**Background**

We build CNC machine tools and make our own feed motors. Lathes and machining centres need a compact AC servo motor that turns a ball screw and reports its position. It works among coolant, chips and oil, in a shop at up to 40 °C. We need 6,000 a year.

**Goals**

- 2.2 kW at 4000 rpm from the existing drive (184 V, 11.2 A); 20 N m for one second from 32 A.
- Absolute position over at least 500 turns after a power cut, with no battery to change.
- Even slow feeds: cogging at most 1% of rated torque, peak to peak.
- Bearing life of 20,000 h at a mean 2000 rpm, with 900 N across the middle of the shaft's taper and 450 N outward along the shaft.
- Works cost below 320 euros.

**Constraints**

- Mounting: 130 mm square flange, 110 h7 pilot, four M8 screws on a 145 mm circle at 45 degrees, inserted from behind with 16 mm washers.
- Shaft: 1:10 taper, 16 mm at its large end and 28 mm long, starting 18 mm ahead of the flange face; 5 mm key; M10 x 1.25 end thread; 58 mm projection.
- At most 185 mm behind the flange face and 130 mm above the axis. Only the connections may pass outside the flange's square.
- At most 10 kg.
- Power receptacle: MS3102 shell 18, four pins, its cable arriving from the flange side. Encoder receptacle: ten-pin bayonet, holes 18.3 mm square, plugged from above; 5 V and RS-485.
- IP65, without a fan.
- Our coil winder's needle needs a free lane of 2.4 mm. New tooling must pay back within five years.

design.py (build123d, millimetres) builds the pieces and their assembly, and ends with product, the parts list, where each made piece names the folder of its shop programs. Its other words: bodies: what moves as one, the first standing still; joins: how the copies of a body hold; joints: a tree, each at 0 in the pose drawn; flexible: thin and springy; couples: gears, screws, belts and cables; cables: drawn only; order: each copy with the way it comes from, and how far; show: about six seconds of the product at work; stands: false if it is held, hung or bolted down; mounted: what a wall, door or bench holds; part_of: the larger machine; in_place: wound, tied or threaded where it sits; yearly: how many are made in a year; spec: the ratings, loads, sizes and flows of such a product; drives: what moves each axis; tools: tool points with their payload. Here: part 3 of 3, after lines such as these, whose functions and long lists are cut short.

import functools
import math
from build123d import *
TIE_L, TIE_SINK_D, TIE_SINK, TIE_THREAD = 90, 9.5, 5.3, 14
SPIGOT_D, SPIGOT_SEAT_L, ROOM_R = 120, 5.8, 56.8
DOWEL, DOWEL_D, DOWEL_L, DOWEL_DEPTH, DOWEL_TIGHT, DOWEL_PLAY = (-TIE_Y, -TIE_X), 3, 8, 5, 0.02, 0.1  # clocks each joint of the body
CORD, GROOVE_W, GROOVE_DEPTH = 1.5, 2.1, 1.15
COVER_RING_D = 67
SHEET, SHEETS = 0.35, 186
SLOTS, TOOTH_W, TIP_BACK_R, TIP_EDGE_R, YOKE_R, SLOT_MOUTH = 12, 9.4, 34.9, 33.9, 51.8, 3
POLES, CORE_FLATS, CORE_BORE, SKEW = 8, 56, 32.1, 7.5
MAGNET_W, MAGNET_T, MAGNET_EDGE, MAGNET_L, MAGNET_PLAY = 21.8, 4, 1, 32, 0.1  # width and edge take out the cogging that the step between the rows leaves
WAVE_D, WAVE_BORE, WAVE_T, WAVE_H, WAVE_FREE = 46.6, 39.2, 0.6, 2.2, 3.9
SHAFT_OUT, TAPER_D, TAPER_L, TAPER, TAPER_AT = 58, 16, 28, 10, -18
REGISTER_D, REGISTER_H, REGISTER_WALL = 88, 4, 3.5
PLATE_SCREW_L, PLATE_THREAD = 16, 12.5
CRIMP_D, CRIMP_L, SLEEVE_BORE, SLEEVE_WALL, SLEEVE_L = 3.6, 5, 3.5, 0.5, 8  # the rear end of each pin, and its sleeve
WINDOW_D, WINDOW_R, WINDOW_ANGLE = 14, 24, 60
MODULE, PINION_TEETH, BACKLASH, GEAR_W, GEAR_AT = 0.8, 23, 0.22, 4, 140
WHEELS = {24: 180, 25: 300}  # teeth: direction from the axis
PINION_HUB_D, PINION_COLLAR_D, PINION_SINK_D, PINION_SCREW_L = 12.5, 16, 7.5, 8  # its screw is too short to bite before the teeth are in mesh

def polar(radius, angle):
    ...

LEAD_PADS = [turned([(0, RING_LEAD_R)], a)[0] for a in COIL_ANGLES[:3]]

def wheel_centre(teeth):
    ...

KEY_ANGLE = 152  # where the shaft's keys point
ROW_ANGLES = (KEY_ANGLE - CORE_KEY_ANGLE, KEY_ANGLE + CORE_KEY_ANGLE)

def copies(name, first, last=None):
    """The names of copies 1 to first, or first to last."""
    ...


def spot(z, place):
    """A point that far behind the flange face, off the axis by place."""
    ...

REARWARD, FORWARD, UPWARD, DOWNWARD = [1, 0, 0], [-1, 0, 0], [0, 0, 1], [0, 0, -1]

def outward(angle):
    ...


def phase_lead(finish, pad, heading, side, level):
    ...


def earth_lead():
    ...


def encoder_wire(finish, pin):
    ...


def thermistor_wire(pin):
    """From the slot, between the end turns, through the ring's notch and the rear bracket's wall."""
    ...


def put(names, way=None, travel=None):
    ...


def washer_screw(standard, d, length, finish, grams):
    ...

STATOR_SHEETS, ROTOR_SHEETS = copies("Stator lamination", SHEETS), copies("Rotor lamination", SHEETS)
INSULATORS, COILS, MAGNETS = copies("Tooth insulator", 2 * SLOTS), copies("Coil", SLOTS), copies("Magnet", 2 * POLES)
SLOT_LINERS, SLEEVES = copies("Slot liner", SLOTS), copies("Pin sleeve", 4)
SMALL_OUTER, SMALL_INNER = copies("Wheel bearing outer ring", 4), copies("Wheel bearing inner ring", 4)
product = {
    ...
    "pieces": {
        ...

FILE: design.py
        "Shaft circlip": {"bought": "shaft circlip DIN 471 30 x 1.5, groove 28.6 x 1.6", "material": "spring steel", "finish": "blackened spring steel", "grams": 3.2, "flexible": True},
        "E-clip": {"bought": "DIN6799 2.3", "flexible": True},
        "Wave washer": {"bought": f"wave spring washer for bearing 6204, {WAVE_D} x {WAVE_BORE} x {WAVE_T}, {WAVE_FREE} high when free, 120 N",
                        "material": "spring steel", "finish": "bright steel", "grams": 2.3, "flexible": True},
        "Shaft seal": {"bought": "rotary shaft seal 28 x 50 x 8, type AS, fkm", "material": "rubber FKM", "finish": "black rubber", "grams": 21},
        "Body O-ring": {"bought": f"ORING {SPIGOT_D}x{CORD}"},
        "Housing O-ring": {"bought": f"ORING {REGISTER_D}x{CORD}"},
        "Cover O-ring": {"bought": f"ORING {COVER_RING_D}x{CORD}"},
        "Magnet": {"bought": f"loaf magnet {MAGNET_L} x {MAGNET_W} x {MAGNET_T}, {MAGNET_EDGE} at the edges, neodymium N42UH", "material": "neodymium", "finish": "nickel", "grams": 15.8},
        "Rotor band": {"bought": "glass banding tape 32 x 0.3, with epoxy resin", "material": "glass fibre", "finish": "#c9b56a plastic", "grams": 3.3},
        "Sensor magnet": {"bought": "disc magnet 6 x 2.5, magnetised across, neodymium N35H", "material": "neodymium", "finish": "nickel", "grams": 0.5},
        "Code disc": {"bought": "reflective code disc PZ03S 26-256, 26 x 11.6 x 1, 125 C", "material": "glass", "finish": "chrome", "grams": 1.1},
        "Thermistor": {"bought": "NTC winding thermistor 10 kOhm, 3 x 14, 180 C, reinforced insulation on probe and wires", "material": "epoxy", "finish": "black plastic", "grams": 0.4},
        "Shaft key": {"bought": "square-ended parallel key DIN6885 B 5 x 5 x 20, steel C45", "material": "steel C45", "finish": "bright steel", "grams": 3.9},
        "Core key": {"bought": "parallel key DIN6885 A 8 x 7 x 63, steel C45", "material": "steel C45", "finish": "bright steel", "grams": 27},
        "Key tape": {"bought": "adhesive tape, 19 wide", "material": "PET", "finish": "#c9c67c clear plastic", "grams": 0.1, "flexible": True},
        "Shaft nut": {"bought": "ISO4032 M10x1.25", "finish": "yellow zinc"},
        "Dowel": {"bought": f"ISO2338 {DOWEL_D}x{DOWEL_L}"},
        "Tie bolt": {"bought": f"ISO4762 M5x{TIE_L}", "finish": "blackened steel"},
        "Housing screw": {"bought": f"ISO4762 M5x{PLATE_SCREW_L}", "finish": "blackened steel"},
        "Cover screw": washer_screw("socket cap ISO 4762", 4, 14, "blackened steel", 2.4),
        "Box screw": {"bought": "ISO4762 M3x12", "finish": "blackened steel"},
        "Power receptacle screw": washer_screw("pan head JIS B 1188", 3, 10, "yellow zinc", 0.9),
        "Signal receptacle screw": washer_screw("pan head JIS B 1188", 2.5, 8, "yellow zinc", 0.6),
        "Star washer": {"bought": "toothed lock washer DIN 6797 A 2.7", "material": "spring steel", "finish": "yellow zinc", "grams": 0.05},
        "Board screw": {"bought": "ISO7045 M3x6"},
        "Earth screw": {"bought": "ISO7045 M4x8"},
        "Earth washer": {"bought": "DIN137 M4"},
        "Pinion screw": {"bought": f"ISO4762 M4x{PINION_SCREW_L}"},
        "Earth terminal": {"bought": "bare crimp ring terminal M4, 1.5-2.5 mm2", "material": "copper, tinned", "finish": "tin", "grams": 0.7},
        "Power receptacle": {"bought": "circular connector CA3102E 18-10P F80, keyed, 4 removable crimp pins, 500 V, 23 A", "material": "aluminium", "finish": "#3b3d3a paint", "grams": 28},
        "Pin sleeve": {"bought": f"insulating sleeve {SLEEVE_BORE} x {SLEEVE_WALL} x {SLEEVE_L}, silicone, 4 kV, 180 C", "material": "silicone", "finish": "black rubber", "grams": 0.06},
        "Signal receptacle": {"bought": "circular bayonet connector, 10 pins, flange 24.4, 200 V, 3 A", "material": "aluminium", "finish": "#3b3d3a paint", "grams": 8},
        "Signal socket": {"bought": "JST GH socket, 4 ways, side entry, 50 V, 1 A", "material": "PA6-GF30 V0", "finish": "#e6dfc8 plastic", "grams": 0.2},
        "Signal plug": {"bought": "JST GH plug, 4 ways, keyed, 50 V, 1 A", "material": "PBT-GF30 V0", "finish": "white plastic", "grams": 0.2},
        "Thermistor socket": {"bought": "JST GH socket, 2 ways, side entry, 50 V, 1 A", "material": "PA6-GF30 V0", "finish": "#e6dfc8 plastic", "grams": 0.1},
        "Thermistor plug": {"bought": "JST GH plug, 2 ways, keyed, 50 V, 1 A", "material": "PBT-GF30 V0", "finish": "white plastic", "grams": 0.1},
        "Hazard label": {"bought": "adhesive warning label 32 x 16", "material": "PET", "finish": "white plastic", "grams": 0.1},
        "Handling label": {"bought": "adhesive warning label 16 x 16", "material": "PET", "finish": "white plastic", "grams": 0.05},
    },
    "bodies": {
        "stator": ["Front bracket-1"],
        "rotor": ["Shaft-1", "Shaft key-1", "Key tape-1", "Shaft nut-1", "Core key-1", "Shaft circlip-1", "Front bearing inner ring-1", "Rear bearing inner ring-1", *copies("Balance ring", 2),
                  *ROTOR_SHEETS, *MAGNETS, *copies("Rotor band", 2), "Pinion-1", "Code disc-1", "Pinion screw-1"],
        **{f"wheel {teeth}": [f"Wheel {teeth}-1", f"Wheel spindle-{k + 1}", f"Sensor magnet-{k + 1}", f"E-clip-{k + 1}", *SMALL_INNER[2 * k:2 * k + 2]] for k, teeth in enumerate(WHEELS)},
    },
    "joins": [
        ["Front liner-1", "Front bracket-1", "press"], ["Rear liner-1", "Rear bracket-1", "press"],  # on their knurls; each bore is sized last, in its bracket, true to the pilot or the register
        ["Shaft seal-1", "Front bracket-1", "press"],
        ["Front bearing inner ring-1", "Shaft-1", "press"], ["Rear bearing inner ring-1", "Shaft-1", "press"],
        *[[a, b, "glue"] for sheets in (STATOR_SHEETS, ROTOR_SHEETS) for a, b in zip(sheets, sheets[1:])],  # baking varnish
        *[[sheet, "Frame-1", "glue"] for sheet in STATOR_SHEETS[SHEETS // 12::SHEETS // 6]],
        *[[sheet, "Shaft-1", "glue"] for sheet in ROTOR_SHEETS[SHEETS // 12::SHEETS // 6]],  # retaining compound fills the play under all the sheets and round their key
        ["Dowel-1", "Frame-1", "press"], ["Dowel-2", "Frame-1", "press"], ["Dowel-3", "Rear bracket-1", "press"], *[[dowel, "Encoder housing-1", "press"] for dowel in copies("Dowel", 4, 5)],
        *[[coil, insulator, "glue"] for coil, insulator in zip(COILS * 2, INSULATORS)], *[[liner, insulator, "glue"] for liner, insulator in zip(SLOT_LINERS, INSULATORS)],  # impregnating varnish
        *[[coil, "Wiring ring-1", "solder"] for coil in COILS],
        ["Thermistor-1", COILS[0], "glue"], ["Thermistor-1", COILS[-1], "glue"],  # bedded in heat-conducting resin
        *[[ring, "Shaft-1", "press"] for ring in copies("Balance ring", 2)], ["Key tape-1", "Shaft-1", "glue"],
        *[[magnet, ROTOR_SHEETS[SHEETS // 4 + k // POLES * SHEETS // 2], "glue"] for k, magnet in enumerate(MAGNETS)],  # each is bonded to all the sheets under it
        *[[f"Rotor band-{k // POLES + 1}", magnet, "glue"] for k, magnet in enumerate(MAGNETS)],
        ["Pinion-1", "Shaft-1", "press"],  # a self-holding taper, which the pinion's screw draws tight
        *[[f"Wheel {teeth}-1", f"Wheel spindle-{k + 1}", "press"] for k, teeth in enumerate(WHEELS)],  # on a knurl
        *[[ring, "Encoder housing-1", "glue"] for ring in SMALL_OUTER],  # retaining compound
        *[[magnet, holder, "glue"] for magnet, holder in zip(copies("Sensor magnet", 2), copies("Wheel spindle", 2))], ["Code disc-1", "Pinion-1", "glue"],
        *[join for use in ("Signal", "Thermistor") for join in ([f"{use} socket-1", "Encoder board-1", "solder"], [f"{use} plug-1", f"{use} socket-1", "press"])],
        *[[piece, "Power receptacle-1", "press"] for piece in (*SLEEVES, "Shipping cap-1")], ["Hazard label-1", "Front bracket-1", "glue"], ["Handling label-1", "Front bracket-1", "glue"],
    ],
    "joints": [
        {"name": "shaft", "type": "hinge", "on": "stator", "moves": "rotor", "at": spot(0, (0, 0)), "axis": REARWARD},
        *[{"name": f"counter {teeth}", "type": "hinge", "on": "stator", "moves": f"wheel {teeth}", "at": spot(GEAR_AT, wheel_centre(teeth)), "axis": REARWARD} for teeth in WHEELS],
    ],
    "couples": [{"follows": f"counter {teeth}", "drive": "shaft", "ratio": -PINION_TEETH / teeth, "between": [f"Wheel {teeth}-1", "Pinion-1"]} for teeth in WHEELS],
    # At 100 C, 96 turns a phase give 0.68 N m/A: 5.25 N m at 7.7 A and 175 V at 4000 rpm, 7.6 N m at 11.2 A, and 20 N m at 32 A.
    "drives": [{"joint": "shaft", "by": [STATOR_SHEETS[SHEETS // 4], "Magnet-1"], "rated": 5.25, "peak": 20, "speed": 24000, "brake": False}],
    "tools": [{"on": "Shaft-1", "at": spot(TAPER_AT - TAPER_L / 2, (0, 0)), "payload_kg": 90}],  # it lifts nothing: this is the 900 N that a belt or coupling may put across the shaft
    # Power: three phases of 184 V and 11.2 A (32 A for a second) from the machine's inverter, on pins A to C of the power receptacle; 2 mm2 leads reach the wiring ring,
    #   which joins the twelve coils in star. Pin D is the earth, on a screw of its own in the rear bracket; the other castings are screwed to it on bare faces.
    # Encoder: 5 V, 0.25 A from the same drive unit, and one RS-485 pair, on four pins of the signal receptacle; four wires reach the board's signal plug. All its chips are rated 125 C.
    # Thermistor: 3.3 V, 0.3 mA from the encoder board, which reports the winding's heat; two wires reach the thermistor plug.
    # This model has no brake, no fan and no fuse: the drive unit has the fuses, and trips on current and on the thermistor. The machine's stop button drops its contactor.
    # Each lead gets its crimp pin on the bench; the pin latches in the power receptacle and comes out with a release tool, so nothing is soldered on the closed motor.
    # Leads and wires are cut 30 longer than drawn, so that they are plugged in with the receptacles in hand
    "cables": [
        phase_lead("red rubber", LEAD_PADS[0], 155, 1, 1), phase_lead("white rubber", LEAD_PADS[1], 110, -1, 1), phase_lead("black rubber", LEAD_PADS[2], 85, -1, -1), earth_lead(),
        *[encoder_wire(f"{colour} rubber", pin) for pin, colour in enumerate(("black", "yellow", "blue", "red"))], thermistor_wire(0), thermistor_wire(1),
    ],
    "order": [
        {"group": "stator stack", "steps": [put(STATOR_SHEETS[0]), *[put(sheet, REARWARD, 5) for sheet in STATOR_SHEETS[1:]]]},

        {"group": "framed stator", "steps": [  # the stack slides in to the shoulder and is cured; the frame is then finished and painted, and the teeth are wound
            put("Frame-1"), put("@stator stack", REARWARD, 70), put(SLOT_LINERS, REARWARD, 70),
            put(INSULATORS[:SLOTS], FORWARD, 40), put(INSULATORS[SLOTS:], REARWARD, 40),
            *[{"put": [coil], "in_place": "wound"} for coil in COILS],
            put("Thermistor-1", REARWARD, 35), put("Wiring ring-1", REARWARD, 10),
            put("Dowel-1", FORWARD, 15), put("Dowel-2", REARWARD, 15), put("Body O-ring-1", FORWARD, 20), put("Body O-ring-2", REARWARD, 25)]},
        {"group": "magnet rotor", "steps": [  # the sheets are baked into two packs first, and the banded rotor is magnetised and balanced
            put("Shaft-1"), put("Balance ring-1", REARWARD, 125), put("Core key-1", outward(KEY_ANGLE), 10),
            *[put(sheet, REARWARD, 120) for sheet in ROTOR_SHEETS], put("Balance ring-2", REARWARD, 60),
            *[put(magnet, outward(ROW_ANGLES[k // POLES] + 360 * k / POLES), 10) for k, magnet in enumerate(MAGNETS)],
            *[{"put": [band], "in_place": "wound"} for band in copies("Rotor band", 2)],
            put(["Rear bearing inner ring-1", "Rear bearing outer ring-1"], REARWARD, 45)]},
        {"group": "rear end", "steps": [  # the liner is bored to size and the bracket washed before the wave washer goes in
            put("Rear bracket-1"), put("Rear liner-1", FORWARD, 40), put("Wave washer-1", FORWARD, 40), put("Earth terminal-1", FORWARD, 35), put("Earth washer-1", FORWARD, 35), put("Earth screw-1", FORWARD, 40),
            put("Dowel-3", REARWARD, 10), put("Housing O-ring-1", REARWARD, 8)]},
        *[{"group": f"counting wheel {teeth}", "steps": [put(f"Wheel spindle-{k + 1}"), put(f"Wheel {teeth}-1", FORWARD, 20), put(f"Sensor magnet-{k + 1}", REARWARD, 5)]} for k, teeth in enumerate(WHEELS)],
        {"group": "encoder", "steps": [
            put("Encoder housing-1"), put(copies("Dowel", 4, 5), REARWARD, 15),
            *[put([outer, inner], REARWARD if k % 2 else FORWARD, 25) for k, (outer, inner) in enumerate(zip(SMALL_OUTER, SMALL_INNER))],
            *[put(f"@counting wheel {teeth}", REARWARD, 35) for teeth in WHEELS],
            *[{"put": [clip], "path": [[0, 0, 5], [-15, 0, 0]]} for clip in copies("E-clip", 2)]]},
        {"group": "code wheel", "steps": [put("Pinion-1"), put("Code disc-1", REARWARD, 5)]},
        {"group": "receptacle", "steps": [put("Power receptacle-1"), put(SLEEVES, REARWARD, 10)]},
        {"group": "board", "steps": [put("Encoder board-1"), put(["Signal socket-1", "Thermistor socket-1"], REARWARD, 5)]},
        {"group": "cover", "steps": [put("Encoder cover-1"), put("Cover O-ring-1", FORWARD, 10)]},
        # The liner is bored to size and the bracket washed before the bearing goes in.
        put("Front bracket-1"), put("Front liner-1", REARWARD, 35), put(["Front bearing outer ring-1", "Front bearing inner ring-1"], REARWARD, 35), put("Bore circlip-1", REARWARD, 20),
        put("@magnet rotor", REARWARD, 95), put("Shaft circlip-1", FORWARD, 65),
        # The four pins are passed out through the pad's duct while the rear end still stands 30 off.
        put("@framed stator", REARWARD, 135), put("@rear end", REARWARD, 65), put(copies("Tie bolt", 4), FORWARD, 100), put("Shaft seal-1", FORWARD, 60),
        put("@encoder", REARWARD, 35), put(copies("Housing screw", 4), REARWARD, 20),
        # The pinion meets the wheels in plain sight, after the housing is home and with its taper already entered.
        # It needs no press: its screw draws it up the taper at 2 N m, so that no force reaches the bearings.
        put("@code wheel", REARWARD, 30), put("Pinion screw-1", REARWARD, 25),
        put("Signal gasket-1", UPWARD, 5), put("Signal receptacle-1", UPWARD, 10), put("Star washer-1", UPWARD, 8), put(copies("Signal receptacle screw", 4), UPWARD, 12),
        put("@board", REARWARD, 15), put(copies("Board screw", 3), REARWARD, 15),
        {"put": ["Signal plug-1", "Thermistor plug-1"], "path": [[0, *polar(5, WINDOW_ANGLE)], [10, 0, 0]]},
        put("@cover", REARWARD, 10), put(copies("Cover screw", 4), REARWARD, 15),
        # Bush and box go over the pins, which have a straight way from the foot to the bore of the tilted box; the pins are then sleeved and latched in.
        put("Lead bush-1", UPWARD, 6), put("Power box-1", UPWARD, 10), put(copies("Box screw", 4), UPWARD, 50),
        put("Power gasket-1", FORWARD, 5), put("@receptacle", FORWARD, 18), put(copies("Power receptacle screw", 4), FORWARD, 35),
        put("Shipping cap-1", FORWARD, 20), put(["Hazard label-1", "Handling label-1"], UPWARD, 5), put("Shaft key-1", outward(KEY_ANGLE), 8),
        {"put": ["Key tape-1"], "in_place": "wound"}, put("Shaft nut-1", FORWARD, 12),
    ],
    "show": [{"move": {"shaft": 1080}, "seconds": 2.5}, {"move": {"shaft": 360}, "seconds": 1.8}, {"move": {"shaft": 450}, "seconds": 0.6}, {"move": {"shaft": 0}, "seconds": 1.2}],
    "mounted": ["Front bracket-1"], "stands": False, "part_of": "CNC machine tool's feed axis",
    "spec": {
        "size": [226, 130, 180], "grams": 8500,
        "volts": 184, "watts": 2200, "ip": 65,
        "mates": [["Front bracket-1", "PCD 145"]],
        "loads": [{"on": "Shaft-1", "newtons": 900, "way": DOWNWARD, "at": spot(TAPER_AT - TAPER_L / 2, (0, 0))}, {"on": "Shaft-1", "newtons": 450, "way": FORWARD}, {"joint": "shaft", "newton_metres": 20}],
    },
}
